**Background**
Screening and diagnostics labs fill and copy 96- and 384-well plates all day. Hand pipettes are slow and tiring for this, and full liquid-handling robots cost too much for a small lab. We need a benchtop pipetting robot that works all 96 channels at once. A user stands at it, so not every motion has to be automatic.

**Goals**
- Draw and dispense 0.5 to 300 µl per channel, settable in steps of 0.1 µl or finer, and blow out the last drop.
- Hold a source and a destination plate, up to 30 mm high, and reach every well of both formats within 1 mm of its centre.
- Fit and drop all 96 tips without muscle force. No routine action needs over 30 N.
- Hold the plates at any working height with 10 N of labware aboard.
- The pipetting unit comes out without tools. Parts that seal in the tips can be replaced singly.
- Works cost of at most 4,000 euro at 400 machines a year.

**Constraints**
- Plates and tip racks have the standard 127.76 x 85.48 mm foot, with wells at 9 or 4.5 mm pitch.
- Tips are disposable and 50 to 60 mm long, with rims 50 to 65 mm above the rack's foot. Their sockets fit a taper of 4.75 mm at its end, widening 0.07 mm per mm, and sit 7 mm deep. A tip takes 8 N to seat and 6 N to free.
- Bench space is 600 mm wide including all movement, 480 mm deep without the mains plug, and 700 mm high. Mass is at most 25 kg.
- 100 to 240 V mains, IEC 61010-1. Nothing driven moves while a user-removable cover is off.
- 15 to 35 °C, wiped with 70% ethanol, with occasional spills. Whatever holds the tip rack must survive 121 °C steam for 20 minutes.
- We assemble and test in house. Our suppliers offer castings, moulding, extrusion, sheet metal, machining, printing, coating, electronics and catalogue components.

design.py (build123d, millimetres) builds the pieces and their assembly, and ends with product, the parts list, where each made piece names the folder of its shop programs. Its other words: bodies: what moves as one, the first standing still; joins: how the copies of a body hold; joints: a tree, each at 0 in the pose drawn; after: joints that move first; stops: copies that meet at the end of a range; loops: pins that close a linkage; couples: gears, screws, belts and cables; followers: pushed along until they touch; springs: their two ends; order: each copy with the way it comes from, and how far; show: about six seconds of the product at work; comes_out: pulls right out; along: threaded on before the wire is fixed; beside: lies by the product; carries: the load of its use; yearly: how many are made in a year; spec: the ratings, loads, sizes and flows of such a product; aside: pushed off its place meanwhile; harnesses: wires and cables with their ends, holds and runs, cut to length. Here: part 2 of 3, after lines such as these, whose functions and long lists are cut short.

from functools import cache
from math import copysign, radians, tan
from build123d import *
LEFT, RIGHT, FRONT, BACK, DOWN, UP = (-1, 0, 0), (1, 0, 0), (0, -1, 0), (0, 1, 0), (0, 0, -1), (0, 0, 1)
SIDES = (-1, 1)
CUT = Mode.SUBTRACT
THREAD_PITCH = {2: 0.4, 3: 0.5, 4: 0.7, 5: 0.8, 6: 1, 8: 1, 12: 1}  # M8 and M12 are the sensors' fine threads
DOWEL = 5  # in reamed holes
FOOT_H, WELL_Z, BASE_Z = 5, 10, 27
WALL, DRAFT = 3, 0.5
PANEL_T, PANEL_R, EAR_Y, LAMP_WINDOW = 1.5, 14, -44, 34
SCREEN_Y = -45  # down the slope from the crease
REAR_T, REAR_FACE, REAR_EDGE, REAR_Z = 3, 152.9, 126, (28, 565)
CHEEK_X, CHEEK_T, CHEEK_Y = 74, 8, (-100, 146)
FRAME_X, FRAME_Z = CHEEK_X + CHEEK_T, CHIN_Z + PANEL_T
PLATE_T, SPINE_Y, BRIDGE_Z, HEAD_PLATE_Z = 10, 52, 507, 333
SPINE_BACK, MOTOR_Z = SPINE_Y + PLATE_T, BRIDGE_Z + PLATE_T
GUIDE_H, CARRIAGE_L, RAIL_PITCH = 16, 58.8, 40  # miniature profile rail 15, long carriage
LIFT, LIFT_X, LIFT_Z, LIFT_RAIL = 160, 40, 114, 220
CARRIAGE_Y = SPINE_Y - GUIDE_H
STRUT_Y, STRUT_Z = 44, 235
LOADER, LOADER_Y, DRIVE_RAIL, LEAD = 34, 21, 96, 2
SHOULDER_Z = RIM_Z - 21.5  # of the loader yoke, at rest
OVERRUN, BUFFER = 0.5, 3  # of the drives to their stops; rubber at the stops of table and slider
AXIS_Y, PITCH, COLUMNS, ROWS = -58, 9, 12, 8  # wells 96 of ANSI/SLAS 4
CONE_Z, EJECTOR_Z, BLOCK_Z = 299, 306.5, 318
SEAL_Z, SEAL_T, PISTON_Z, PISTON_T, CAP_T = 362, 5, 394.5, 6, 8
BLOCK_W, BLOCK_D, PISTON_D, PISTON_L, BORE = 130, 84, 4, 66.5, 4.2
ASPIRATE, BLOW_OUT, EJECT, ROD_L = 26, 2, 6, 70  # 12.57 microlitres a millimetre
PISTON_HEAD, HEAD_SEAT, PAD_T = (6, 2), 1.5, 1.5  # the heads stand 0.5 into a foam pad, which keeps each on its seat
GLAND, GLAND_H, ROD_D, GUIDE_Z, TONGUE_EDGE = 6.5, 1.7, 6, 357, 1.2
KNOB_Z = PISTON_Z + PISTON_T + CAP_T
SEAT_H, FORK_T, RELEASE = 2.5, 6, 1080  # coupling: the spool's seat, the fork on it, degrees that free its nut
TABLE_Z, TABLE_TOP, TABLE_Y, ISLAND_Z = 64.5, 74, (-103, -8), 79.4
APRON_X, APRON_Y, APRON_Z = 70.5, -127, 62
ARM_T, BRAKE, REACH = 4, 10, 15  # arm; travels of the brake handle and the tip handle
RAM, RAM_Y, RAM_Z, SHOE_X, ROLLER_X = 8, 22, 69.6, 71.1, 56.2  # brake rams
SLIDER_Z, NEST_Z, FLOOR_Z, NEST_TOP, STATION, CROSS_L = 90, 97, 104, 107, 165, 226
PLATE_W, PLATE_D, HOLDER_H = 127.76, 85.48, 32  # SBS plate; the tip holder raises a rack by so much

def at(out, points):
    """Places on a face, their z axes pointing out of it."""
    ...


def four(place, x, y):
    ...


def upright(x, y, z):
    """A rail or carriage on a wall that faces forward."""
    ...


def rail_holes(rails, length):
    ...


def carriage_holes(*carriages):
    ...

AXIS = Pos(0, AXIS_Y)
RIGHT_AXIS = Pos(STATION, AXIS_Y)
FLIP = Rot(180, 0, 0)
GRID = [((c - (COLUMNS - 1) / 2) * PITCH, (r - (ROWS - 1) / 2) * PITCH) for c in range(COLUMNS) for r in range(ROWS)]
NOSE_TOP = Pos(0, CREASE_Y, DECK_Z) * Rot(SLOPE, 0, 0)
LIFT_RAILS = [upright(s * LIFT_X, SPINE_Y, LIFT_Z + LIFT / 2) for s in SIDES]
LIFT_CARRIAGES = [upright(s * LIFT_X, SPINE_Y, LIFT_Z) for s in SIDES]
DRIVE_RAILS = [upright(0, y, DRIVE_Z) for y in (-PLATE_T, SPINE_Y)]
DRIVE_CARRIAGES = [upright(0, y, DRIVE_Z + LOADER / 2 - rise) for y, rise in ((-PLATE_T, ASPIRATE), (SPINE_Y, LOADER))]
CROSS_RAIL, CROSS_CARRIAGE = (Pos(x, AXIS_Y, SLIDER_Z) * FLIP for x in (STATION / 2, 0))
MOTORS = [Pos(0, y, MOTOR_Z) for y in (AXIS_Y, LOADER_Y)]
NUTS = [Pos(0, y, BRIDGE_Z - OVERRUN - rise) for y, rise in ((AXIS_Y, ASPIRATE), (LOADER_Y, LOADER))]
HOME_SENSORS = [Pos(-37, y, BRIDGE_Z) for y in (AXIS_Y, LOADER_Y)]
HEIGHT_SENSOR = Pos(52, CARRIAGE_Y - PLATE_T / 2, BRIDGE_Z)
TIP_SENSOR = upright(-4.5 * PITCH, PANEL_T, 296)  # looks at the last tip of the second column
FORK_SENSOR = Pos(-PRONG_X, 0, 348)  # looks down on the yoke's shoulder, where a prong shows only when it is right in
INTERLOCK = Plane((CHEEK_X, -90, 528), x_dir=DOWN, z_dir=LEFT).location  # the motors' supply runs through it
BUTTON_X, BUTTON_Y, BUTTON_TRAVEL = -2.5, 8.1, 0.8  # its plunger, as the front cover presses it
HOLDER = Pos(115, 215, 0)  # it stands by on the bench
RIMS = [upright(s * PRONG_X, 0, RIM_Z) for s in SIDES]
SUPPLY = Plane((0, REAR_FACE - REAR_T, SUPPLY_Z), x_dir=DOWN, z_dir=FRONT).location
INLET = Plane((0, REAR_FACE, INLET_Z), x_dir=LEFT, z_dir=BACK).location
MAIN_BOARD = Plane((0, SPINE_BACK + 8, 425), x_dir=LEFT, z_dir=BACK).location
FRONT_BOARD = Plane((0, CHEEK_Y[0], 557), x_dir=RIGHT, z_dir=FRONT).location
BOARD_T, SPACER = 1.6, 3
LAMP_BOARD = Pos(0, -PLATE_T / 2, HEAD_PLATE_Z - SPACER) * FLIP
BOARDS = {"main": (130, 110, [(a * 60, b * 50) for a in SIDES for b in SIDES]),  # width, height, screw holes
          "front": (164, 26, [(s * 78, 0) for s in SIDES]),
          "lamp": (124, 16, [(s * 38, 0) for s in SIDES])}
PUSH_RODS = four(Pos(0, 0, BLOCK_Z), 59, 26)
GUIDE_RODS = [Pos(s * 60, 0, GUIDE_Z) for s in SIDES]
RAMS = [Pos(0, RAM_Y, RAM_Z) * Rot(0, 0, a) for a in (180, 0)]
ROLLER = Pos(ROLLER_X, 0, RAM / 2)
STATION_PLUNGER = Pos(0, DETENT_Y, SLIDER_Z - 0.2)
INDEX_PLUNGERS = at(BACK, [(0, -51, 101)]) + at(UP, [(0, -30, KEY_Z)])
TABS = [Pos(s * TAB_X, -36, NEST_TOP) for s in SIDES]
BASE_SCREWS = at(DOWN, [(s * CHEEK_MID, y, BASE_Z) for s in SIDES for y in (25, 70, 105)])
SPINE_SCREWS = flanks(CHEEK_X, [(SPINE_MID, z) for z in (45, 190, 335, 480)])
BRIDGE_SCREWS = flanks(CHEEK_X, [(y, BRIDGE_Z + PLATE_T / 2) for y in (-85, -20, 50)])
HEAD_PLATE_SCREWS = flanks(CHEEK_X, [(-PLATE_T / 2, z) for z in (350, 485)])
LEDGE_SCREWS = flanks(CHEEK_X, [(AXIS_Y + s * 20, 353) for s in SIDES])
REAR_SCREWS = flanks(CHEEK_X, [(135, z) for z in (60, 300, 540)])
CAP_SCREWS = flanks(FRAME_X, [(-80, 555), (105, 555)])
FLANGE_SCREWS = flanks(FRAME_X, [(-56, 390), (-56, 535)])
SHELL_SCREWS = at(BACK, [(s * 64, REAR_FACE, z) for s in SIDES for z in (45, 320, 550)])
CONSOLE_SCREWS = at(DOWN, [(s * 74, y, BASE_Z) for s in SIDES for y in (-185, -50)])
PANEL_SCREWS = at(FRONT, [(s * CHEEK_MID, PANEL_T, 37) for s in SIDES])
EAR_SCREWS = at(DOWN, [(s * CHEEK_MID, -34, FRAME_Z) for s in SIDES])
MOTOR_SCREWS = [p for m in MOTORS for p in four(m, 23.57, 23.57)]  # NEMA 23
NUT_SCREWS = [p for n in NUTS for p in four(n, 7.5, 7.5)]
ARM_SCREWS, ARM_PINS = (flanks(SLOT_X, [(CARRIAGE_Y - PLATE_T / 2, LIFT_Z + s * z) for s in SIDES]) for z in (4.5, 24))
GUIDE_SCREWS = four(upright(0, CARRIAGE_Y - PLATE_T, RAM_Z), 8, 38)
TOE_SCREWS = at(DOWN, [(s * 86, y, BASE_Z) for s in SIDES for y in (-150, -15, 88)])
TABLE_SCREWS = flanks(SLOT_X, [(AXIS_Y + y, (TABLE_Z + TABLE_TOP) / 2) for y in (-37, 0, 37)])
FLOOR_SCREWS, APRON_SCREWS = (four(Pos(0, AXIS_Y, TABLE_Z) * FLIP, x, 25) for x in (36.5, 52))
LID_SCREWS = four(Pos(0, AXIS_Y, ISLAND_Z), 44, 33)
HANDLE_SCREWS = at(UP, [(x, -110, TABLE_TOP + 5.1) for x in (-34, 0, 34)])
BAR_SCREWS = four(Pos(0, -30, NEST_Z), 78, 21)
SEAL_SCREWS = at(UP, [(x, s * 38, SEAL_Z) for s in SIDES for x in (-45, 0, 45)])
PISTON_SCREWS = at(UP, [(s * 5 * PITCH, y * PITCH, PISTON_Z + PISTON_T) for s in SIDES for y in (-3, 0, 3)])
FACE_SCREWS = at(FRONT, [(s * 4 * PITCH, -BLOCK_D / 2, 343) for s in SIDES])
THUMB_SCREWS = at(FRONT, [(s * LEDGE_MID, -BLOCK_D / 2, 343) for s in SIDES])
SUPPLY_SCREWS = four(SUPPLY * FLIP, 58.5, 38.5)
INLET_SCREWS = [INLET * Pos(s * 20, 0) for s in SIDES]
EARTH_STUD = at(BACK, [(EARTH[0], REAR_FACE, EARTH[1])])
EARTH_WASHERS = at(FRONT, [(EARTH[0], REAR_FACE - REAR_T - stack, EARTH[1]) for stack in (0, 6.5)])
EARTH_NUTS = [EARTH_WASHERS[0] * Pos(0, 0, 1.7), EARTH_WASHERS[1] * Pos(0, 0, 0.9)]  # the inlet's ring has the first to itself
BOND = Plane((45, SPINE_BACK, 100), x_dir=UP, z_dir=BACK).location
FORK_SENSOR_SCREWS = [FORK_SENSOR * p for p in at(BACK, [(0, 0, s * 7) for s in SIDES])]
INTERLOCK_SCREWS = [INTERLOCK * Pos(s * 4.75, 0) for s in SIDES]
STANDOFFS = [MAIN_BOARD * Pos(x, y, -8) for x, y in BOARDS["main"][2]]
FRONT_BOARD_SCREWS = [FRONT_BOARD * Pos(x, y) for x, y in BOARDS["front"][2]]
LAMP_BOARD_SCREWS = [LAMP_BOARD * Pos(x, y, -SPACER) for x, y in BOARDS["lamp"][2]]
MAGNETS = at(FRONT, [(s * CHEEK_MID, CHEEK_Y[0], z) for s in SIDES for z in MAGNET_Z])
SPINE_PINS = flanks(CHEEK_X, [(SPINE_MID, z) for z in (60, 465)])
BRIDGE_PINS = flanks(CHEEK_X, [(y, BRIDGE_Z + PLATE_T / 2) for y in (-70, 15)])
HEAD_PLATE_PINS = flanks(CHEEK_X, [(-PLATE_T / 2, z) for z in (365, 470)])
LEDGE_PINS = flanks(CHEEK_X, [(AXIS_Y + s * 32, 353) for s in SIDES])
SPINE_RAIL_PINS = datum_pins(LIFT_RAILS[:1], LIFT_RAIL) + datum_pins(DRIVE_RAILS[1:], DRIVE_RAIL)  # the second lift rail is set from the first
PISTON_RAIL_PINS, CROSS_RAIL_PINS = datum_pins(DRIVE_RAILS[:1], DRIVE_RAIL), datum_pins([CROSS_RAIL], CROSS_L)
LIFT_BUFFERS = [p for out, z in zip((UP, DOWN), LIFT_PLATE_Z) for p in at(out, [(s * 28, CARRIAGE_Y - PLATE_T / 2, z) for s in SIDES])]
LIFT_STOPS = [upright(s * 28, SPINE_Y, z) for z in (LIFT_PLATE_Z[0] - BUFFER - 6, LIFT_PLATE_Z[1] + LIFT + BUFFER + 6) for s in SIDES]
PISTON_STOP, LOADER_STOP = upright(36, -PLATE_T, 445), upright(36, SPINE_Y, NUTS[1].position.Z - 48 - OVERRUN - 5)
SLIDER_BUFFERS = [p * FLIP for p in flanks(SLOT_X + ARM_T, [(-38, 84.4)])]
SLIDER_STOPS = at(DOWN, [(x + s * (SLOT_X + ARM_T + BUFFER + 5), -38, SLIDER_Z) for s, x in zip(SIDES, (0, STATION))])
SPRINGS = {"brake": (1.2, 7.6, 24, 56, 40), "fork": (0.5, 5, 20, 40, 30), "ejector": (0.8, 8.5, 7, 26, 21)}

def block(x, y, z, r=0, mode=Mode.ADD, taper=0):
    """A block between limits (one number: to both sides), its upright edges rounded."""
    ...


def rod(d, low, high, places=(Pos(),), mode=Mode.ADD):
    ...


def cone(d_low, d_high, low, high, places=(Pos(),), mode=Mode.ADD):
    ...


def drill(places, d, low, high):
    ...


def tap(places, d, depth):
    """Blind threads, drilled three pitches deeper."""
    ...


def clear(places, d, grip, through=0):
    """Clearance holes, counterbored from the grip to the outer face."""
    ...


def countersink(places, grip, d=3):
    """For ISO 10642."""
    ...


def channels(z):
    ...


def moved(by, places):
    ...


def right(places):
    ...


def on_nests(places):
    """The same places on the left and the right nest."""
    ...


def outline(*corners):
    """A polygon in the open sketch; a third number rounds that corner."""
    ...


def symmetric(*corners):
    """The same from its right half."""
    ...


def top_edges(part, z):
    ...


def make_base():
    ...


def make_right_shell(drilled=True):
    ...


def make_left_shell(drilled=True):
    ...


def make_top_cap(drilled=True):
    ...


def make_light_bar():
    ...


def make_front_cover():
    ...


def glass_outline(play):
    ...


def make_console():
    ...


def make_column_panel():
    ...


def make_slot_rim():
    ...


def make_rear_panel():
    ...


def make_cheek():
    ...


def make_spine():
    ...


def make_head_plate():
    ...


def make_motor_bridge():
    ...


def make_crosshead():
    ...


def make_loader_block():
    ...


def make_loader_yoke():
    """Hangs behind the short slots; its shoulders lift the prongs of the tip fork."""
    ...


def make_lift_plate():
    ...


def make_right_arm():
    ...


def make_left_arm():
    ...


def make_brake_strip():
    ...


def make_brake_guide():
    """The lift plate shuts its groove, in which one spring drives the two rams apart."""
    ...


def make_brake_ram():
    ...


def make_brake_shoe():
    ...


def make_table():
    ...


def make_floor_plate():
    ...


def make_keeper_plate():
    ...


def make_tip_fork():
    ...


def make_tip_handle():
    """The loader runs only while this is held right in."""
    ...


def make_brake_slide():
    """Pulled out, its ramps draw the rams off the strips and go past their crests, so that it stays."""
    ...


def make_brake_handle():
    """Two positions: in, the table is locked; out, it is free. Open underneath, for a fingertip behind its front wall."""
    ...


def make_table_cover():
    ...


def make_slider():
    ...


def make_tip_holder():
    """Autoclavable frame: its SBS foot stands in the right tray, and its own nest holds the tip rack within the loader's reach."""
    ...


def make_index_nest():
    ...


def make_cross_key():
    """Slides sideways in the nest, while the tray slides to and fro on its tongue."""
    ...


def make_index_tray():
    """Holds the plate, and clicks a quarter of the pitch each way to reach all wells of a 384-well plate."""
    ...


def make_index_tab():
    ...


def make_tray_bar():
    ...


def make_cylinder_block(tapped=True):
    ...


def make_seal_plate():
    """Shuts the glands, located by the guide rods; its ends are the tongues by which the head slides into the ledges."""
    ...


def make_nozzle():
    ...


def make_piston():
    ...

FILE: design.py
def make_piston_plate():
    top = PISTON_Z + PISTON_T
    with BuildPart() as plate:
        block(BLOCK_W / 2, 37, (PISTON_Z, top), 3)
        drill(channels(top), PISTON_D + 0.3, -PISTON_T, 0)  # each piston floats to its seal
        drill(channels(top), 6.5, -HEAD_SEAT, 0)
        drill(PISTON_SCREWS, 3, -PISTON_T, 0)
        drill(GUIDE_RODS, ROD_D + 0.3, 0, ROD_L)  # it parks under their heads
    return plate.part


def make_piston_pad():
    with BuildPart() as pad:
        block(54, 35.2, (KNOB_Z - CAP_T, KNOB_Z - CAP_T + PAD_T))
        drill(PISTON_SCREWS, 6, 0, PAD_T)
    return pad.part


def make_thrust_plate():
    low = KNOB_Z - CAP_T
    with BuildPart() as plate:
        block(54, 37, (low, KNOB_Z), 1)
        block(54, 35.5, (low, low + PAD_T), mode=CUT)  # for the pad
        rod(5.6, 0, PAD_T, PISTON_SCREWS)
        clear(PISTON_SCREWS, 3, CAP_T)
        countersink([Pos(0, 0, KNOB_Z) * FLIP], CAP_T - PAD_T, 5)
    return plate.part


SPOOL = [(17, 0), (17, 1), (8.5, SEAT_H), (5, SEAT_H), (5, 8)]  # the fork rides up a ramp of 10 degrees, and a knurled nut clamps it on the seat


def make_coupling_spool():
    with BuildPart() as spool:
        with BuildSketch(Plane.XZ):
            outline((2.5, 0), *SPOOL, (2.5, SPOOL[-1][1]))
        revolve(axis=Axis.Z)
    return spool.part


def make_ejector_plate():
    with BuildPart() as plate:
        block(63, 38, (EJECTOR_Z + 1.5, BLOCK_Z), 2)
        for k in (0, 1):  # steps strip four columns at a time
            block((2 + 2 * k) * PITCH, 38, (EJECTOR_Z + 0.75 * k, BLOCK_Z))
        drill(channels(BLOCK_Z), 6, EJECTOR_Z - BLOCK_Z, 0)
        drill(channels(BLOCK_Z), 7.5, -7, 0)  # clear of the nozzles' flanges
        drill(PUSH_RODS, 5, EJECTOR_Z - BLOCK_Z, 0)
    return plate.part


def make_head_face():
    """Thumb screws draw its ears toward the ledges; two fingers hook behind the plate that shows the label in the cover's window."""
    back = -BLOCK_D / 2
    with BuildPart() as face:
        with BuildSketch(Plane.XY.offset(336)):
            symmetric((25, back - 22, 1), (25, back - 19, 1), (6, back - 19, 5.5), (6, back - 6, 5.5), (CHEEK_X - 0.2, back - 6), (CHEEK_X - 0.2, back))
        extrude(amount=SEAL_Z - 337)
        clear(FACE_SCREWS, 3, 6)
        clear(THUMB_SCREWS, 4, 6)
    return face.part


def make_right_head_ledge():
    """The groove's mouth is flared. Its far end is a wedge, which presses the tongue on the floor as the thumb screws draw the head in."""
    front, back = 0.3 - BLOCK_D / 2, BLOCK_D / 2 + 5
    roof, wedge = SEAL_Z + SEAL_T + 0.1, BLOCK_D / 2 - TONGUE_EDGE + SEAL_Z + SEAL_T  # on the wedge, y + z is constant
    with BuildPart() as ledge:
        block((BLOCK_W / 2 + 0.3, CHEEK_X), (front, back), (335, SEAL_Z + 13))
        with BuildSketch(Plane.YZ):
            outline((front, SEAL_Z - 2), (front + 8, SEAL_Z), (back - 9, SEAL_Z), (back, SEAL_Z - 9), (back, wedge - back),
                    (wedge - roof - 1, roof + 1, 2.1), (32, roof + 1), (28, roof), (front + 8, roof), (front, roof + 2))
        extrude(amount=70, mode=CUT)
        drill(moved(AXIS.inverse(), right(LEDGE_SCREWS)), 4, -9, 0)
        drill(moved(AXIS.inverse(), right(LEDGE_PINS)), DOWEL, -9, 0)
        tap(THUMB_SCREWS[1:], 4, 8)
    return ledge.part


def make_left_head_ledge():
    return mirror(make_right_head_ledge(), Plane.YZ)


# ---------------------------------------------------------------- springs and boards

def coil(name):
    wire, outer, _, _, fitted = SPRINGS[name]
    return make_ring(outer, outer - 2 * wire, fitted)  # the room that the coil takes


def make_brake_spring():
    return coil("brake")


def make_fork_spring():
    return coil("fork")


def make_ejector_spring():
    return coil("ejector")


def bare_board(name):
    width, height, holes = BOARDS[name]
    with BuildPart() as board:
        block(width / 2, height / 2, (0, BOARD_T))
        drill([Pos(x, y) for x, y in holes], 3.2, 0, BOARD_T)
    return board.part


def make_main_board():
    return bare_board("main")


def make_front_board():
    return bare_board("front")


def make_lamp_board():
    return bare_board("lamp")


# ---------------------------------------------------------------- bought parts

@cache
def make_screw(standard, d, length):
    with BuildPart() as screw:
        rod(d, -length, 0)
        if standard == "ISO4762":
            top = d
            rod({2: 3.8, 3: 5.5, 4: 7, 6: 10}[d], 0, top)
        elif standard == "ISO10642":
            top = 0
            cone(d, 2.24 * d, -0.62 * d, top)
        else:
            top = 0.55 * d if standard == "ISO7380" else 2.4
            rod(1.9 * d, 0, top)
            fillet(top_edges(screw, top), 0.45 * d)
        with BuildSketch(Plane.XY.offset(top)):
            RegularPolygon(0.4 * d, 6)
        extrude(amount=-0.4 * d, mode=CUT)
    return screw.part


def hexagon(flats, height, bore):
    with BuildPart() as nut:
        with BuildSketch():
            RegularPolygon(flats / 2, 6, major_radius=False)
            Circle(bore / 2, mode=CUT)
        extrude(amount=height)
    return nut.part


def make_ring(outside, bore, length):
    with BuildPart() as ring:
        rod(outside, 0, length)
        rod(bore, 0, length, mode=CUT)
    return ring.part


def make_standoff():
    with BuildPart() as standoff:
        add(hexagon(5.5, 8, 3))
        rod(3, -6, 2)
    return standoff.part


def make_tie_mount():
    with BuildPart() as mount:
        block(9.5, 9.5, (0, 1.5))
        block(3, 4, (0, 5))
        block(1.8, 4, (1.5, 3.5), mode=CUT)
    return mount.part


def make_rail(length):
    with BuildPart() as rail:
        block(length / 2, 7.5, (0, 10))
        for s in SIDES:
            block(length / 2, (s * 6.3, s * 7.5), (5.5, 7.5), mode=CUT)
        drill(rail_holes([Pos()], length), 3.5, 0, 10)
        drill(rail_holes([Pos()], length), 6, 5.5, 10)
    return rail.part


def make_carriage():
    with BuildPart() as carriage:
        block(21.7, 16, (4, GUIDE_H))
        block(CARRIAGE_L / 2, 15.5, (4, GUIDE_H - 0.6))
        block(CARRIAGE_L / 2, 7.55, (0, 10.05), mode=CUT)
        for s in SIDES:
            block(CARRIAGE_L / 2, (s * 6.35, s * 8), (5.55, 7.45))
        drill(carriage_holes(Pos()), 3, -4, 0)
    return carriage.part


def make_motor():
    with BuildPart() as motor:
        block(28.2, 28.2, (0, 56), 4)
        for x, y, _ in (p.position for p in four(Pos(), 28, 28)):
            block((x - 9, x + 9), (y - 9, y + 9), (5, 56), 4, CUT)
        rod(38.1, -1.6, 0)
        rod(10.1, -1.6, 56, mode=CUT)
        drill(moved(MOTORS[0].inverse(), MOTOR_SCREWS[:4]), 5, 0, 5)
    return motor.part


def make_lead_screw(damper):
    with BuildPart() as screw:
        rod(10, -65, 55)
        if damper:  # on the rear shaft, under the cap's boss
            rod(8, 55, 64)
            rod(26, 64, 84)
    return screw.part


def make_lead_nut(length):
    with BuildPart() as nut:
        rod(14, -length, 0)
        rod(28, 0, 5)
        rod(10, -length, 5, mode=CUT)
        clear(moved(NUTS[0].inverse(), NUT_SCREWS[:4]), 3, 5)
    return nut.part


def make_gas_spring_tube():
    with BuildPart() as tube:
        rod(12, WELL_Z + 5, STRUT_Z + 6)
        rod(4.1, WELL_Z + 5, STRUT_Z - 22, mode=CUT)
        stud = at(FRONT, [(0, 0, STRUT_Z)])
        rod(7, 0, 8, stud)
        rod(4, 8, 24, stud)
    return tube.part


def make_plunger(d, length, ball):
    with BuildPart() as body:
        rod(d, -length, 0)
        rod(ball + 0.1, -ball - 1, -0.1, mode=CUT)
        rod(ball - 0.1, -0.1, 0, mode=CUT)
    return body.part


def make_ball(d):
    with BuildPart() as ball:
        Sphere(d / 2)
    return ball.part


def turned(*steps):
    """A bought round part from its (diameter, from, to) steps."""
    with BuildPart() as part:
        for step in steps:
            rod(*step)
    return part.part


def make_shoulder_screw():
    return turned((5, -9.5, 0), (ROD_D - 0.02, 0, ROD_L), (10, ROD_L, ROD_L + 4.5))


def make_screen_glass():
    with BuildPart() as glass:
        with BuildSketch():
            glass_outline(0)
        extrude(amount=-1)
    return glass.part


def make_display():
    with BuildPart() as display:
        block(59, (SCREEN_Y - 33.5, SCREEN_Y + 33.5), (-6, -1))
        block(8, (SCREEN_Y + 24, SCREEN_Y + 31), (-12, -6))  # socket
    return display.part


def make_power_supply():
    with BuildPart() as supply:
        block(79.5, 48.5, (0, 30))
        block((62.5, 79.5), 48.5, (6, 30), mode=CUT)
        block((64, 78), 34, (6, 18))  # seven screw terminals
        drill(moved(SUPPLY.inverse(), SUPPLY_SCREWS), 3, -3, 0)
    return supply.part


def make_mains_inlet():
    with BuildPart() as inlet:
        with BuildSketch():
            symmetric((15.5, -25.75, 2), (25.5, 0, 5), (15.5, 25.75, 2))
        extrude(amount=3)
        block(13.55, 23.55, (-24, 0), 2.3)
        block(12.3, (-21.8, -5.2), (-13.5, 3), 2, CUT)
        for x, y in ((-7, -15.5), (7, -15.5), (0, -11.5)):
            block((x - 1, x + 1), (y - 2, y + 2), (-14, 1.5))
            block((x - 0.4, x + 0.4), (y - 2.4, y + 2.4), (-32, -24))
        block(9.6, (7.5, 20.5), (-6, 3), mode=CUT)
        block(12, (-3.7, 4.3), (3, 3.5))  # fuse drawer
        countersink([Pos(s * 20, 0) for s in SIDES], 3)
    return inlet.part


def make_rocker():
    with BuildPart() as rocker:
        with BuildSketch(Plane.XZ):
            outline((-8.2, -3), (8.2, -3), (8.8, 3.2), (0, 1.8), (-8.8, 3.2))
        extrude(amount=6.3, both=True)
    return rocker.part


def make_tip_sensor():
    with BuildPart() as sensor:
        block((-7, 13), 6, (-10, 0), 1)
        rod(8, 0, 6.5)
    return sensor.part


def make_fork_sensor():
    with BuildPart() as sensor:
        block(5, (0, 14), 13, 1)
        rod(4, -13.5, 0, [Pos(0, 8.5)])  # lens
        clear(moved(FORK_SENSOR.inverse(), FORK_SENSOR_SCREWS), 3, 14)
    return sensor.part


def make_interlock_case():
    with BuildPart() as case:
        block(9.9, (-2.9, 7.3), (0, 6.4), 0.4)
        drill(moved(INTERLOCK.inverse(), INTERLOCK_SCREWS), 2.35, 0, 6.4)
        drill(at(BACK, [(BUTTON_X, BUTTON_Y, 3.2)]), 2.1, -3, 0)
    return case.part


def make_earth_tab():
    with BuildPart() as tab:
        block((-4, 8), 4, (0, 0.8))
        block((7.2, 8), 3.15, (0, 10))
        drill([Pos()], 4.3, 0, 0.8)
    return tab.part


# ---------------------------------------------------------------- assembly

# name: standard, thread, length, grip, places. Those of the drives, guides, table and head are set with thread lock.
SCREWS = {
    "Base screw": ("ISO4762", 4, 16, 8, BASE_SCREWS),
    "Frame screw": ("ISO4762", 4, 16, CHEEK_T, SPINE_SCREWS + HEAD_PLATE_SCREWS + LEDGE_SCREWS),
    "Bridge screw": ("ISO4762", 4, 16, CHEEK_T, BRIDGE_SCREWS),
    "Spine rail screw": ("ISO4762", 3, 12, 5.5, rail_holes(LIFT_RAILS, LIFT_RAIL) + rail_holes(DRIVE_RAILS[1:], DRIVE_RAIL)),
    "Piston rail screw": ("ISO4762", 3, 12, 5.5, rail_holes(DRIVE_RAILS[:1], DRIVE_RAIL)),
    "Cross rail screw": ("ISO4762", 3, 12, 5.5, rail_holes([CROSS_RAIL], CROSS_L)),
    "Lift stop": ("ISO4762", 6, 35, 25, LIFT_STOPS),
    "Piston stop": ("ISO4762", 6, 25, 15, [PISTON_STOP]),
    "Loader stop": ("ISO4762", 6, 25, 15, [LOADER_STOP]),
    "Slider stop": ("ISO4762", 6, 6, 0, SLIDER_STOPS),
    "Lift plate screw": ("ISO4762", 3, 8, 4.5, carriage_holes(*LIFT_CARRIAGES)),
    "Crosshead screw": ("ISO4762", 3, 8, 4.5, carriage_holes(DRIVE_CARRIAGES[0])),
    "Cross carriage screw": ("ISO4762", 3, 8, 4.5, carriage_holes(CROSS_CARRIAGE)),
    "Yoke screw": ("ISO4762", 3, 35, 32, carriage_holes(DRIVE_CARRIAGES[1])),
    "Nut screw": ("ISO4762", 3, 12, 5, NUT_SCREWS),
    "Motor screw": ("ISO4762", 4, 12, 5, MOTOR_SCREWS),
    "Arm screw": ("ISO4762", 4, 12, ARM_T, ARM_SCREWS),
    "Guide screw": ("ISO7380", 3, 16, 11, GUIDE_SCREWS),
    "Table screw": ("ISO10642", 3, 12, ARM_T, TABLE_SCREWS),
    "Floor screw": ("ISO7380", 3, 8, 2, FLOOR_SCREWS),
    "Keeper screw": ("ISO7380", 3, 8, 2, LID_SCREWS),
    "Handle screw": ("ISO7380", 3, 8, 3.9, HANDLE_SCREWS),
    "Table cover screw": ("ISO7380", 3, 8, TABLE_Z - APRON_Z, APRON_SCREWS),
    "Bar screw": ("ISO4762", 3, 20, 14.5, on_nests(BAR_SCREWS)),
    "Seal plate screw": ("ISO4762", 3, 12, SEAL_T, moved(AXIS, SEAL_SCREWS)),
    "Thrust plate screw": ("ISO7380", 3, 16, CAP_T, moved(AXIS, PISTON_SCREWS)),
    "Spool screw": ("ISO10642", 5, 20, CAP_T - PAD_T, [AXIS * Pos(0, 0, KNOB_Z) * FLIP]),
    "Face screw": ("ISO4762", 3, 12, 6, moved(AXIS, FACE_SCREWS)),
    "Panel screw": ("ISO7380", 3, 8, PANEL_T, PANEL_SCREWS + EAR_SCREWS),
    "Console screw": ("TAPPING", 2.9, 13, 5, CONSOLE_SCREWS),
    "Rear screw": ("ISO4762", 3, 12, CHEEK_T, REAR_SCREWS),
    "Top cap screw": ("ISO7380", 3, 8, 2.05, CAP_SCREWS),
    "Shell screw": ("ISO7380", 3, 8, WALL + 0.04, FLANGE_SCREWS + SHELL_SCREWS),
    "Toe screw": ("ISO4762", 3, 12, 5, TOE_SCREWS),
    "Supply screw": ("ISO7380", 3, 5, REAR_T, SUPPLY_SCREWS),
    "Inlet screw": ("ISO10642", 3, 8, 3, INLET_SCREWS),
    "Bond screw": ("ISO4762", 4, 10, 1.7, [BOND]),
    "Fork sensor screw": ("ISO4762", 3, 20, 14, FORK_SENSOR_SCREWS),
    "Interlock screw": ("ISO4762", 2, 12, 6.4, INTERLOCK_SCREWS),
    "Main board screw": ("ISO7380", 3, 6, 8 + BOARD_T, STANDOFFS),
    "Front board screw": ("ISO7380", 3, 8, BOARD_T, FRONT_BOARD_SCREWS),
    "Lamp board screw": ("ISO7380", 3, 10, SPACER + BOARD_T, LAMP_BOARD_SCREWS),
}
# name: length, how far it stands out of its place, and the places in each piece that it is pressed into
PINS = {
    "Frame pin": (16, CHEEK_T, {"Spine-1": SPINE_PINS, "Head plate-1": HEAD_PLATE_PINS, "Left head ledge-1": LEDGE_PINS[:2], "Right head ledge-1": LEDGE_PINS[2:]}),
    "Bridge pin": (16, CHEEK_T, {"Motor bridge-1": BRIDGE_PINS}),
    "Arm pin": (12, ARM_T, {"Lift plate-1": ARM_PINS}),
    "Spine rail pin": (10, 3, {"Spine-1": SPINE_RAIL_PINS}),
    "Piston rail pin": (10, 3, {"Head plate-1": PISTON_RAIL_PINS}),
    "Cross rail pin": (10, 3, {"Slider-1": CROSS_RAIL_PINS}),
}
BRAKE_SPRING = at(RIGHT, [(-SPRINGS["brake"][4] / 2, RAM_Y, RAM_Z)])
FORK_SPRING = at(FRONT, [(0, AXIS_Y - 19, TABLE_Z + 3.1)])
EJECTOR_SPRINGS = moved(Pos(0, AXIS_Y, SEAL_Z + SEAL_T - BLOCK_Z), PUSH_RODS)
ROCKER = INLET * Pos(0, 14, 2)
# Cable tie mounts: what each sticks to, and its place, with x along the cable
TIES = [*[(f"Cheek-{k + 1}", Plane((s * CHEEK_X, y, 548), x_dir=BACK, z_dir=(-s, 0, 0)).location) for k, s in enumerate(SIDES) for y in (8, 62)],
        *[("Spine-1", Plane((s * 33, SPINE_BACK, z), x_dir=UP, z_dir=BACK).location) for s, z in ((1, 185), (1, 328), (-1, 70), (-1, 200), (-1, 328))],
        *[("Base-1", Plane((-33, y, WELL_Z), x_dir=BACK, z_dir=UP).location) for y in (-90, 40)],
        *[("Motor bridge-1", Plane((x, y, MOTOR_Z), x_dir=BACK, z_dir=UP).location) for x, y in ((-56, 30), (63, -5))],
        ("Rear panel-1", upright(-28, REAR_FACE - REAR_T, 102))]


def copies(part, places):
    return [place * part for place in places]


def screws(name):
    standard, d, length, grip, places = SCREWS[name]
    return copies(make_screw(standard, d, length), [p * Pos(0, 0, grip) for p in places])


def pin_places(name):
    return sum(PINS[name][2].values(), [])


def pins(name):
    length, proud, _ = PINS[name]
    return copies(turned((DOWEL, 0, length)), [p * Pos(0, 0, proud - length) for p in pin_places(name)])


if __name__ == "__main__":
    assembly = Compound(children=[
        make_base(),  # Base-1
        *copies(turned((20, -FOOT_H, 0)), [Pos(s * 76, y, FOOT_H) for s in SIDES for y in (-226, 132)]),  # Foot
        make_left_shell(),  # Left shell-1
        make_right_shell(),  # Right shell-1
        *copies(hexagon(5.5, 2.4, 3), [Pos(p.position) * Pos(0, 0, 2.06) for p in TOE_SCREWS]),  # Toe nut
        make_top_cap(),  # Top cap-1
        make_light_bar(),  # Light bar-1
        make_front_cover(),  # Front cover-1
        *copies(turned((6, 0, 3)), MAGNETS),  # Cover magnet
        *copies(turned((6, 0, 3)), [m * Pos(0, 0, -3) for m in MAGNETS]),  # Frame magnet
        make_console(),  # Console-1
        NOSE_TOP * make_screen_glass(),  # Screen glass-1
        NOSE_TOP * make_display(),  # Display-1
        make_column_panel(),  # Column panel-1
        *copies(make_slot_rim(), RIMS),  # Slot rim
        make_rear_panel(),  # Rear panel-1
        *copies(make_cheek(), [Pos(-CHEEK_X - FRAME_X, 0), Pos()]),  # Cheek
        make_spine(),  # Spine-1
        make_head_plate(),  # Head plate-1
        make_motor_bridge(),  # Motor bridge-1
        AXIS * make_left_head_ledge(),  # Left head ledge-1
        AXIS * make_right_head_ledge(),  # Right head ledge-1
        *copies(make_rail(DRIVE_RAIL), DRIVE_RAILS),  # Drive rail
        *copies(make_carriage(), DRIVE_CARRIAGES),  # Drive carriage
        MOTORS[0] * make_motor(),  # Piston motor-1
        MOTORS[0] * make_lead_screw(True),  # Piston lead screw-1
        MOTORS[1] * make_motor(),  # Loader motor-1
        MOTORS[1] * make_lead_screw(False),  # Loader lead screw-1
        NUTS[0] * make_lead_nut(20),  # Piston nut-1
        NUTS[1] * make_lead_nut(15),  # Lead nut-1
        *copies(make_ring(12, 6.2, 15), [PISTON_STOP, LOADER_STOP]),  # Drive stop post
        *copies(make_ring(12, 6.2, 25), LIFT_STOPS),  # Lift stop post
        *copies(turned((8, -BUFFER, 0)), LIFT_BUFFERS + SLIDER_BUFFERS),  # Buffer
        make_crosshead(),  # Crosshead-1
        make_loader_block(),  # Loader block-1
        make_loader_yoke(),  # Loader yoke-1
        *copies(turned((8, 0, 30)), moved(Pos(0, 0, OVERRUN), HOME_SENSORS)),  # Home sensor
        *copies(hexagon(13, 4, 8), moved(Pos(0, 0, PLATE_T), HOME_SENSORS)),  # Home sensor nut
        HEIGHT_SENSOR * turned((12, -20, 30)),  # Height sensor-1
        HEIGHT_SENSOR * Pos(0, 0, PLATE_T) * hexagon(18, 6, 12),  # Height sensor nut-1
        TIP_SENSOR * make_tip_sensor(),  # Tip sensor-1
        TIP_SENSOR * Pos(0, 0, PANEL_T) * hexagon(13, 4, 8),  # Tip sensor nut-1
        FORK_SENSOR * make_fork_sensor(),  # Fork sensor-1
        INTERLOCK * make_interlock_case(),  # Interlock switch-1
        INTERLOCK * at(BACK, [(BUTTON_X, BUTTON_Y, 3.2)])[0] * turned((2, -2.8, 0)),  # Interlock plunger-1
        *copies(make_rail(LIFT_RAIL), LIFT_RAILS),  # Lift rail
        *copies(make_carriage(), LIFT_CARRIAGES),  # Lift carriage
        make_lift_plate(),  # Lift plate-1
        Pos(0, STRUT_Y) * make_gas_spring_tube(),  # Gas spring tube-1
        Pos(0, STRUT_Y) * turned((4, FOOT_H, STRUT_Z - 30)),  # Gas spring rod-1
        upright(0, CARRIAGE_Y - PLATE_T, STRUT_Z) * (hexagon(7, 3.2, 4) + make_ring(6.6, 4, 5)),  # Strut nut-1
        make_left_arm(),  # Left arm-1
        make_right_arm(),  # Right arm-1
        make_table(),  # Table-1
        make_floor_plate(),  # Floor plate-1
        *copies(make_keeper_plate(), [Pos(0, AXIS_Y, ISLAND_Z) * Rot(0, 0, a) for a in (0, 180)]),  # Keeper plate
        make_table_cover(),  # Table cover-1
        make_tip_fork(),  # Tip fork-1
        make_tip_handle(),  # Tip handle-1
        *copies(make_fork_spring(), FORK_SPRING),  # Fork spring
        make_brake_slide(),  # Brake slide-1
        make_brake_handle(),  # Brake handle-1
        make_brake_guide(),  # Brake guide-1
        *copies(make_brake_spring(), BRAKE_SPRING),  # Brake spring
        *copies(make_brake_ram(), RAMS),  # Brake ram
        *copies(turned((3, -6, 4.5), (4.4, 0, 0.9), (4.4, 4.5, 5.3)), [r * ROLLER for r in RAMS]),  # Roller stud
        *copies(make_ring(6, 3.02, 3.4), [r * ROLLER * Pos(0, 0, 1) for r in RAMS]),  # Brake roller
        *copies(make_brake_shoe(), RAMS),  # Brake shoe
        *copies(make_brake_strip(), [Plane((s * CHEEK_X, RAM_Y, RAM_Z + LIFT / 2), x_dir=UP, z_dir=(-s, 0, 0)).location for s in SIDES]),  # Brake strip
        CROSS_RAIL * make_rail(CROSS_L),  # Cross rail-1
        CROSS_CARRIAGE * make_carriage(),  # Cross carriage-1
        STATION_PLUNGER * make_plunger(6, 14, 3.5),  # Station plunger-1
        STATION_PLUNGER * Pos(0, 0, -0.85) * make_ball(3.5),  # Station ball-1
        make_slider(),  # Slider-1
        HOLDER * make_tip_holder(),  # Tip holder-1
        *copies(make_index_nest(), [AXIS, RIGHT_AXIS]),  # Index nest
        *copies(make_cross_key(), [AXIS, RIGHT_AXIS]),  # Cross key
        *copies(make_index_tray(), [AXIS, RIGHT_AXIS]),  # Index tray
        *copies(make_index_tab(), on_nests(TABS)),  # Index tab
        *copies(make_tray_bar(), on_nests([Pos(s * 78, -30, NEST_TOP) for s in SIDES])),  # Tray bar
        *copies(make_plunger(4.02, 5, 3), on_nests(INDEX_PLUNGERS)),  # Index plunger
        *copies(make_ball(3), [p * Pos(0, 0, -1.14) for p in on_nests(INDEX_PLUNGERS)]),  # Index ball
        AXIS * make_cylinder_block(),  # Cylinder block-1
        *copies(make_nozzle(), moved(AXIS, channels(BLOCK_Z))),  # Nozzle
        *copies(Torus(2.65, 0.75), moved(AXIS, channels(SEAL_Z - GLAND_H + 0.75))),  # O-ring
        AXIS * make_seal_plate(),  # Seal plate-1
        *copies(make_piston(), moved(AXIS, channels(PISTON_Z + PISTON_T - HEAD_SEAT))),  # Piston
        AXIS * make_piston_plate(),  # Piston plate-1
        AXIS * make_piston_pad(),  # Piston pad-1
        AXIS * make_thrust_plate(),  # Thrust plate-1
        AXIS * Pos(0, 0, KNOB_Z) * make_coupling_spool(),  # Coupling spool-1
        AXIS * Pos(0, 0, KNOB_Z + SEAT_H + FORK_T) * make_ring(20, 5, 5),  # Coupling nut-1
        AXIS * make_ejector_plate(),  # Ejector plate-1
        *copies(make_shoulder_screw(), moved(AXIS, PUSH_RODS)),  # Push rod
        *copies(make_shoulder_screw(), moved(AXIS, GUIDE_RODS)),  # Guide rod
        *copies(make_ejector_spring(), EJECTOR_SPRINGS),  # Ejector spring
        AXIS * make_head_face(),  # Head face-1
        *copies(turned((4, -12, 0), (8, 0, 6), (16, 6, 9.5)), [AXIS * p * Pos(0, 0, 6) for p in THUMB_SCREWS]),  # Thumb screw
        SUPPLY * make_power_supply(),  # Power supply-1
        INLET * make_mains_inlet(),  # Mains inlet-1
        ROCKER * Rot(0, -9, 0) * make_rocker(),  # Mains rocker-1
        *copies(make_tie_mount(), [place for _, place in TIES]),  # Tie mount
        *copies(make_standoff(), STANDOFFS),  # Standoff
        MAIN_BOARD * make_main_board(),  # Main board-1
        FRONT_BOARD * make_front_board(),  # Front board-1
        *copies(make_ring(6, 3.2, SPACER), LAMP_BOARD_SCREWS),  # Spacer
        LAMP_BOARD * make_lamp_board(),  # Lamp board-1
        *screws("Base screw"),  # Base screw
        *screws("Frame screw"),  # Frame screw
        *screws("Bridge screw"),  # Bridge screw
        *screws("Spine rail screw"),  # Spine rail screw
        *screws("Piston rail screw"),  # Piston rail screw
        *screws("Cross rail screw"),  # Cross rail screw
        *screws("Lift stop"),  # Lift stop
        *screws("Piston stop"),  # Piston stop
        *screws("Loader stop"),  # Loader stop
        *screws("Slider stop"),  # Slider stop
        *screws("Lift plate screw"),  # Lift plate screw
        *screws("Crosshead screw"),  # Crosshead screw
        *screws("Cross carriage screw"),  # Cross carriage screw
        *screws("Yoke screw"),  # Yoke screw
        *screws("Nut screw"),  # Nut screw
        *screws("Motor screw"),  # Motor screw
        *screws("Arm screw"),  # Arm screw
        *screws("Guide screw"),  # Guide screw
        *screws("Table screw"),  # Table screw
        *screws("Floor screw"),  # Floor screw
        *screws("Keeper screw"),  # Keeper screw
        *screws("Handle screw"),  # Handle screw
        *screws("Table cover screw"),  # Table cover screw
        *screws("Bar screw"),  # Bar screw
        *screws("Seal plate screw"),  # Seal plate screw
        *screws("Thrust plate screw"),  # Thrust plate screw
        *screws("Spool screw"),  # Spool screw
        *screws("Face screw"),  # Face screw
        *screws("Panel screw"),  # Panel screw
        *screws("Console screw"),  # Console screw
        *screws("Rear screw"),  # Rear screw
        *screws("Top cap screw"),  # Top cap screw
        *screws("Shell screw"),  # Shell screw
        *screws("Toe screw"),  # Toe screw
        *screws("Supply screw"),  # Supply screw
        *screws("Inlet screw"),  # Inlet screw
        *screws("Bond screw"),  # Bond screw
        *screws("Fork sensor screw"),  # Fork sensor screw
        *screws("Interlock screw"),  # Interlock screw
        *pins("Frame pin"),  # Frame pin
        *pins("Bridge pin"),  # Bridge pin
        *pins("Arm pin"),  # Arm pin
        *pins("Spine rail pin"),  # Spine rail pin
        *pins("Piston rail pin"),  # Piston rail pin
        *pins("Cross rail pin"),  # Cross rail pin
        EARTH_STUD[0] * FLIP * turned((4, 0, 16)),  # Earth stud-1
        BOND * Pos(0, 0, 0.9) * make_earth_tab(),  # Earth tab-1
        *copies(make_ring(8, 4.3, 0.9), EARTH_WASHERS + [BOND]),  # Earth lock washer
        *copies(hexagon(7, 3.2, 4), EARTH_NUTS),  # Earth nut
        *screws("Main board screw"),  # Main board screw
        *screws("Front board screw"),  # Front board screw
        *screws("Lamp board screw"),  # Lamp board screw
    ])


# ---------------------------------------------------------------- product

def named(piece, count):
    return [f"{piece}-{k + 1}" for k in range(count)]


def one(*pieces):
    return [f"{piece}-1" for piece in pieces]


def all_screws(*pieces):
    return [copy for piece in pieces for copy in named(piece, len(SCREWS[piece][4]))]


def point(place, x=0, y=0, z=0):
    return [round(v, 3) for v in (place * Pos(x, y, z)).position]


def way(place):
    return [round(v) for v in place.z_axis.direction]


def put(what, side, travel):
    return {"put": [what] if isinstance(what, str) else what, "from": side, "travel": travel}


def fasten(piece):
    """One step for each side from which these screws or pins come."""
    length, places = (PINS[piece][0], pin_places(piece)) if piece in PINS else SCREWS[piece][2::2]
    sides = dict.fromkeys(tuple(way(p)) for p in places)
    return [put([c for c, p in zip(named(piece, len(places)), places) if tuple(way(p)) == side], side, length + 20) for side in sides]


def pressed(piece):
    seats = [seat for seat, places in PINS[piece][2].items() for _ in places]
    return [[c, seat, "press"] for c, seat in zip(named(piece, len(seats)), seats)]


def made(material, finish, *pieces):
    return {p: {"folder": p.lower().replace(" ", "_"), "material": material, "finish": finish} for p in pieces}


def unit(name, material, finish, grams, *threads):
    return {"bought": name, "material": material, "finish": finish, "grams": grams, "threads": list(threads)}

def thread(male, d, start, end, pitch=None):
    return {"male": male, "d": d, "pitch": pitch or THREAD_PITCH[d], "from": start, "to": end}


def guide(name, length):
    bought = f"profile rail and carriage miniature 15, long, {length} long, 6.37 kN"
    return {f"{name} rail": unit(bought, "bearing steel", "ground steel", round(1.06 * length)),
            f"{name} carriage": unit(bought, "bearing steel", "ground steel", 92,
                                     *[thread(False, 3, point(p), point(p, z=-4)) for p in carriage_holes(Pos())])}


def stepper(name, option=""):
    bought = f"lead screw stepper motor NEMA 23 x 56, Tr10 x 2, 65 long, 24 V 1.5 A, 1.2 N m, 900 N{option}"
    return {f"{name} motor": unit(bought, "laminated steel", "black paint", 680),
            f"{name} lead screw": unit(bought, "stainless steel 304", "rolled steel", 90, thread(True, 10, [0, 0, -2], [0, 0, -65], LEAD))}


def slide(name, on, moves, place, axis, limits, **more):
    return {"name": name, "type": "slide", "on": on, "moves": moves, "at": place, "axis": axis, "range": limits, **more}


def stops(joint, *ends):
    return [{"joint": joint, "at": value, "between": [a, b]} for value, a, b in ends]


def springs(piece, places, fixed, moving):
    fitted = SPRINGS[piece.split()[0].lower()][4]
    return [{"copy": c, "from": [fixed, point(p)], "to": [moving, point(p, z=fitted)]} for c, p in zip(named(piece, len(places)), places)]


def act(name, joint, start, end, grip, place, by, curve):
    return {"act": name, "joint": joint, "from": start, "to": end, "grip": grip, "at": place, "hold": "Base-1",
            "by": by, "curve": curve, "source": "worked"}


def ties(*numbers, **more):
    return {f"t{n}": {"tie": f"Tie mount-{n}", "at": point(TIES[n - 1][1], z=7.5), "along": tuple(TIES[n - 1][1].x_axis.direction), **more} for n in numbers}


def harness(name, socket, end, holds, run, wires, laid="Tie mount-13", **plugged):
    """From a socket of the main board to one unit, pin for pin. wires: net, size and colour, amps."""
    return {"name": name, "after": laid, "ends": {"main": {"board": "Main board-1", "ref": socket, **plugged}, "unit": end}, "holds": ties(*holds, **plugged),
            "runs": [{"via": ["unit", *run, "main"], "cover": "twisted"}],
            "wires": [[net, f"unit.{k}", f"main.{k}", kind, amps] for k, (net, kind, amps) in enumerate(wires, 1)]}


def leads(copy, place, out):
    return {"on": copy, "by": "lead", "at": place, "out": out}


def phases(motor):
    return [(motor + net, f"AWG22 {colour}", 1.5) for net, colour in (("A1", "black"), ("A2", "green"), ("B1", "red"), ("B2", "blue"))]


def signals(supply, amps, *nets):
    colours = ("yellow", "orange", "brown", "white", "green")
    return [(supply, "AWG26 red", amps), ("GND", "AWG26 black", amps), *[(net, f"AWG26 {c}", 0.01) for net, c in zip(nets, colours)]]


def terminal(k):
    return point(SUPPLY, 71, 9.5 * (k - 4), 18)


ALUMINIUM, WHITE, BLUE = "aluminium 6061-T6", "#f1f1f3 plastic", "#2c56a8 plastic"
GAS_SPRING = "gas spring 4/12, stroke 170, length 390, 32 N, ball socket and slotted M4 rod end"
SCREEN = "5 inch capacitive touch display with cover glass, serial, 5 V 2 W"
MAINS = "IEC appliance inlet with switch and fuse, prewired, C14, 250 V 10 A, fuse T4A"
BIG_PLUNGER, SMALL_PLUNGER = "ball plunger M6 x 14, stainless, 7 to 14 N", "ball plunger 4 x 5, smooth, stainless, 3 to 7 N"
CHANNELS = len(GRID)
TIP_FORCE = 8 * CHANNELS  # newtons, to press all tips on; the driver's current sets it, and its stall signal ends the press
EJECT_FORCE = 2 * CHANNELS + 6 * 4 * ROWS + 58  # seals, four columns of tips, return springs
SEATED = CONE_Z + 7 - FLOOR_Z - HOLDER_H - 60  # table height that seats the tips of a rack 60 high; racks of 47 to 72 are in reach
LOAD_AT = SEATED - 5  # the cones stand in the tips: the fork goes in here
PICK_UP = LOAD_AT + TABLE_Z + 0.1 - SHOULDER_Z  # the loader's travel until it meets the prongs
STROKE, LOAD = (-BLOW_OUT - EJECT - OVERRUN, ASPIRATE + OVERRUN), (-OVERRUN, LOADER + OVERRUN)
CAM_FOLLOWER, SHOULDER_SCREW = "miniature cam follower 6 x 4, stud M3, stainless", "shoulder screw 6 x 70, M5, ISO 7379, stainless"
SWITCH = "prewired snap-action cover switch with pin plunger, 5 A 30 V"
HANDS = ("left", "right")
NESTS = list(zip((1, 2), HANDS, (AXIS, RIGHT_AXIS)))

product = {
    "name": "96-channel benchtop pipette",
    "yearly": 400,
    "pieces": {
        **made(ALUMINIUM, "anodised aluminium", "Base", "Slider", "Index nest", "Index tray", "Tray bar", "Table",
               "Cylinder block", "Seal plate", "Piston plate", "Thrust plate", "Ejector plate", "Head face", "Left head ledge", "Right head ledge",
               "Crosshead", "Brake ram", "Tip holder"),
        **made(ALUMINIUM, "aluminium", "Cheek", "Spine", "Head plate", "Motor bridge", "Loader block", "Lift plate"),
        **made(ALUMINIUM, "black anodised aluminium", "Loader yoke"),
        **made("PC-ABS V0", WHITE, "Left shell", "Right shell", "Top cap", "Front cover", "Console", "Table cover", "Slot rim"),
        **made("PC-ABS", BLUE, "Brake handle", "Tip handle", "Index tab"),
        **made("PC", "#45d0ff plastic", "Light bar"),
        **made("aluminium 5052-H32", "#f1f1f3 paint", "Column panel", "Rear panel"),
        **made("stainless steel 304", "stainless steel", "Left arm", "Right arm", "Brake slide", "Floor plate", "Keeper plate", "Brake strip", "Piston",
               "Brake spring", "Fork spring"),
        **made("stainless steel 17-4PH", "stainless steel", "Tip fork"),
        **made("stainless steel 303", "stainless steel", "Nozzle", "Coupling spool"),
        **made("acetal (POM)", "black plastic", "Cross key", "Brake guide"),
        **made("rubber NBR", "black rubber", "Brake shoe"),
        **made("spring steel", "steel", "Ejector spring"),
        **made("foam", "black rubber", "Piston pad"),  # firm microcellular urethane: 7 N on each piston, against 2 N of seal drag
        **made("FR4", "green", "Main board", "Front board", "Lamp board"),
        **{name: {"bought": f"{standard} {'' if standard == 'TAPPING' else 'M'}{d}x{length}"} for name, (standard, d, length, _, _) in SCREWS.items()},
        **{name: {"bought": f"ISO2338 {DOWEL}x{length}"} for name, (length, _, _) in PINS.items()},
        **guide("Lift", LIFT_RAIL), **guide("Drive", DRIVE_RAIL), **guide("Cross", CROSS_L),
        **stepper("Piston", ", with rear damper"), **stepper("Loader"),
        "Lead nut": unit("flanged lead screw nut Tr10 x 2", "bronze", "brass", 30, thread(False, 10, [0, 0, -15], [0, 0, 5], LEAD)),
        "Piston nut": unit("flanged anti-backlash lead screw nut Tr10 x 2, two halves, preloaded 250 N", "bronze", "brass", 34, thread(False, 10, [0, 0, -20], [0, 0, 5], LEAD)),
        "Coupling nut": unit("low knurled nut M5, 20 x 5, stainless", "stainless steel 303", "stainless steel", 11, thread(False, 5, [0, 0, 0], [0, 0, 5])),
        "Drive stop post": unit("round spacer M6 x 15, bore 6.2, outside 12, steel", "zinc steel", "zinc steel", 10),
        "Lift stop post": unit("round spacer M6 x 25, bore 6.2, outside 12, aluminium", "aluminium", "aluminium", 6),
        "Buffer": {"bought": f"FOOT 8x{BUFFER}"},
        "Roller stud": unit(CAM_FOLLOWER, "stainless steel 440C", "stainless steel", 0.8, thread(True, 3, [0, 0, 0], [0, 0, -6])),
        "Brake roller": unit(CAM_FOLLOWER, "stainless steel 440C", "hardened steel", 0.6),
        "Toe nut": {"bought": "ISO4032 M3"},
        "Foot": {"bought": "FOOT 20x5"},
        "Cover magnet": {"bought": "MAGNET 6x3"},
        "Frame magnet": {"bought": "MAGNET 6x3"},
        "O-ring": {"bought": "ORING 3.8x1.5", "material": "rubber FKM"},
        "Strut nut": {"bought": "ISO10511 M4"},
        "Home sensor nut": {"bought": "ISO4035 M8x1"},
        "Height sensor nut": {"bought": "ISO4035 M12x1"},
        "Tip sensor nut": {"bought": "ISO4035 M8x1"},
        "Home sensor": unit("inductive sensor M8 x 1 x 30, flush, 2 mm on all metals, NPN, 24 V 0.2 W", "stainless steel 304", "stainless steel", 12, thread(True, 8, [0, 0, 0], [0, 0, 30])),
        "Height sensor": unit("optical distance sensor M12 x 1 x 50, 400 mm, 24 V 0.5 W", "stainless steel 304", "stainless steel", 25, thread(True, 12, [0, 0, -20], [0, 0, 30])),
        "Tip sensor": unit("photoelectric sensor, pulsed, background suppressed at 30 mm, nose M8 x 1, NPN, 24 V 0.3 W", "PBT", "black plastic", 6,
                           thread(True, 8, [0, 0, 0], [0, 0, 6.5])),
        "Fork sensor": unit("miniature laser distance sensor 26 x 14 x 10, class 1, 200 mm, 24 V 0.5 W", "PBT", "black plastic", 10),
        "Interlock switch": unit(SWITCH, "PBT", "black plastic", 1.6),
        "Interlock plunger": unit(SWITCH, "PBT", "red plastic", 0.02),
        "Gas spring tube": unit(GAS_SPRING, "mild steel S235", "black paint", 60, thread(True, 4, [0, -8, STRUT_Z], [0, -24, STRUT_Z])),
        "Gas spring rod": unit(GAS_SPRING, "steel C45", "chrome", 25, thread(True, 4, [0, 0, WELL_Z], [0, 0, FOOT_H])),
        "Station plunger": unit(BIG_PLUNGER, "stainless steel 303", "stainless steel", 2, thread(True, 6, [0, 0, -14], [0, 0, 0])),
        "Station ball": unit(BIG_PLUNGER, "hardened steel", "hardened steel", 0.2),
        "Index plunger": unit(SMALL_PLUNGER, "stainless steel 303", "stainless steel", 0.3),
        "Index ball": unit(SMALL_PLUNGER, "hardened steel", "hardened steel", 0.1),
        **{name: unit(SHOULDER_SCREW, "stainless steel 304", "stainless steel", 19, thread(True, 5, [0, 0, 0], [0, 0, -9.5])) for name in ("Push rod", "Guide rod")},
        "Thumb screw": unit("knurled thumb screw M4 x 12, with collar, head 16 x 9.5", "stainless steel 303", "stainless steel", 9, thread(True, 4, [0, 0, 0], [0, 0, -12])),
        "Standoff": unit("board standoff M3 x 8, male-female, brass", "brass", "brass", 1.7,
                         thread(True, 3, [0, 0, 0], [0, 0, -6]), thread(False, 3, [0, 0, 8], [0, 0, 2])),
        "Spacer": unit("round spacer M3 x 3, bore 3.2, outside 6, nylon", "PA6", "white plastic", 0.07),
        "Earth stud": {"bought": "STUD M4x16"},
        "Earth tab": unit("angled earth tab 6.3 x 0.8, eye M4", "brass", "tin", 0.9),
        "Earth lock washer": unit("toothed lock washer M4, DIN 6797 A, 4.3 x 8", "zinc steel", "zinc steel", 0.2),
        "Earth nut": {"bought": "ISO4032 M4"},
        "Tie mount": unit("self-adhesive cable tie mount 19 x 19", "PA6", "white plastic", 1),
        "Screen glass": unit(SCREEN, "glass", "clear", 36),
        "Display": unit(SCREEN, "glass", "#c5d8ee plastic", 70),
        "Power supply": unit("enclosed power supply 24 V 150 W, 6.5 A, 159 x 97 x 30, input 100 to 240 V", "aluminium", "aluminium", 480,
                             *[thread(False, 3, point(p), point(p, z=-2)) for p in moved(SUPPLY.inverse(), SUPPLY_SCREWS)]),
        "Mains inlet": unit(MAINS, "PA6", "black plastic", 28),
        "Mains rocker": unit(MAINS, "PC", "black plastic", 1.5),
    },
    "bodies": {
        "frame": one("Base"),
        "table": one("Table", "Lift plate", "Left arm", "Right arm", "Gas spring tube", "Strut nut", "Floor plate", "Table cover",
                     "Cross carriage", "Station plunger", "Fork spring", "Brake guide") + named("Lift carriage", 2) + named("Keeper plate", 2)
        + named("Buffer", 6) + named("Arm pin", 4)
        + all_screws("Lift plate screw", "Arm screw", "Guide screw", "Table screw", "Floor screw", "Keeper screw", "Table cover screw", "Cross carriage screw"),
        "brake": one("Brake slide", "Brake handle") + all_screws("Handle screw"),
        "left ram": one("Brake ram", "Brake shoe", "Roller stud", "Brake spring"), "right ram": ["Brake ram-2", "Brake shoe-2", "Roller stud-2"],
        "left roller": ["Brake roller-1"], "right roller": ["Brake roller-2"],
        "fork": one("Tip fork", "Tip handle"),
        "slider": one("Slider", "Cross rail", "Index plunger") + ["Index plunger-3"] + named("Index nest", 2) + named("Tray bar", 4) + named("Cross rail pin", 2)
        + all_screws("Cross rail screw", "Slider stop", "Bar screw"),
        **{f"{side} key": [f"Cross key-{k}", f"Index plunger-{2 * k}"] for k, side, _ in NESTS},
        **{f"{side} tray": [f"Index tray-{k}", f"Index tab-{2 * k - 1}", f"Index tab-{2 * k}"] for k, side, _ in NESTS},
        "station ball": one("Station ball"),
        **{f"{side} column ball": [f"Index ball-{2 * k - 1}"] for k, side, _ in NESTS},
        **{f"{side} row ball": [f"Index ball-{2 * k}"] for k, side, _ in NESTS},
        "piston screw": one("Piston lead screw"), "loader screw": one("Loader lead screw"),
        "crosshead": one("Crosshead", "Drive carriage", "Piston nut") + all_screws("Crosshead screw") + all_screws("Nut screw")[:4],
        "loader": one("Loader block", "Loader yoke", "Lead nut") + ["Drive carriage-2"] + all_screws("Yoke screw") + all_screws("Nut screw")[4:],
        "head": one("Cylinder block", "Seal plate", "Head face") + named("Nozzle", CHANNELS) + named("O-ring", CHANNELS)
        + named("Ejector spring", 4) + named("Guide rod", 2) + all_screws("Seal plate screw", "Face screw"),
        "pistons": one("Piston plate", "Piston pad", "Thrust plate", "Coupling spool") + named("Piston", CHANNELS) + all_screws("Thrust plate screw", "Spool screw"),
        "ejector": one("Ejector plate") + named("Push rod", 4),
        "left thumb screw": ["Thumb screw-1"], "right thumb screw": ["Thumb screw-2"], "coupling nut": one("Coupling nut"),
        "cover": one("Front cover") + named("Cover magnet", 4),
        "rocker": one("Mains rocker"), "interlock plunger": one("Interlock plunger"),
    },
    "joins": [
        *[[c, "Base-1", "glue"] for c in named("Foot", 4)],
        *[[c, "Front cover-1", "glue"] for c in named("Cover magnet", 4)],
        *[[c, f"Cheek-{k // 2 + 1}", "glue"] for k, c in enumerate(named("Frame magnet", 4))],
        *[[c, "Column panel-1", "glue"] for c in named("Slot rim", 2)],
        *[[c, f"Index tray-{k // 2 + 1}", "glue"] for k, c in enumerate(named("Index tab", 4))],
        *[[f"{piece}-{k}", f"{on}-{k}", "glue"] for piece, on in (("Brake strip", "Cheek"), ("Brake shoe", "Brake ram")) for k in (1, 2)],
        *[[c, on, "glue"] for c, on in zip(named("Buffer", 6), 4 * one("Lift plate") + one("Left arm", "Right arm"))],
        *[join for piece in PINS for join in pressed(piece)], ["Earth stud-1", "Rear panel-1", "press"],
        *[[f"Tie mount-{k + 1}", on, "glue"] for k, (on, _) in enumerate(TIES)],
        ["Light bar-1", "Top cap-1", "glue"], ["Screen glass-1", "Console-1", "glue"], ["Tip handle-1", "Tip fork-1", "glue"],
        *[[f"Index plunger-{2 * k - 1}", f"Index nest-{k}", "glue"] for k in (1, 2)],
        *[[f"Index plunger-{2 * k}", f"Cross key-{k}", "press"] for k in (1, 2)],  # they stand on the slider, so they cannot creep back
    ],
    # of like pairs (two brake shoes, four magnets, twin stops and push rods) one is named for all
    "joints": [
        slide("lift", "frame", "table", [0, CARRIAGE_Y, LIFT_Z], UP, [0, LIFT], after={"brake": BRAKE}, holds_by=one("Brake shoe", "Brake strip")),
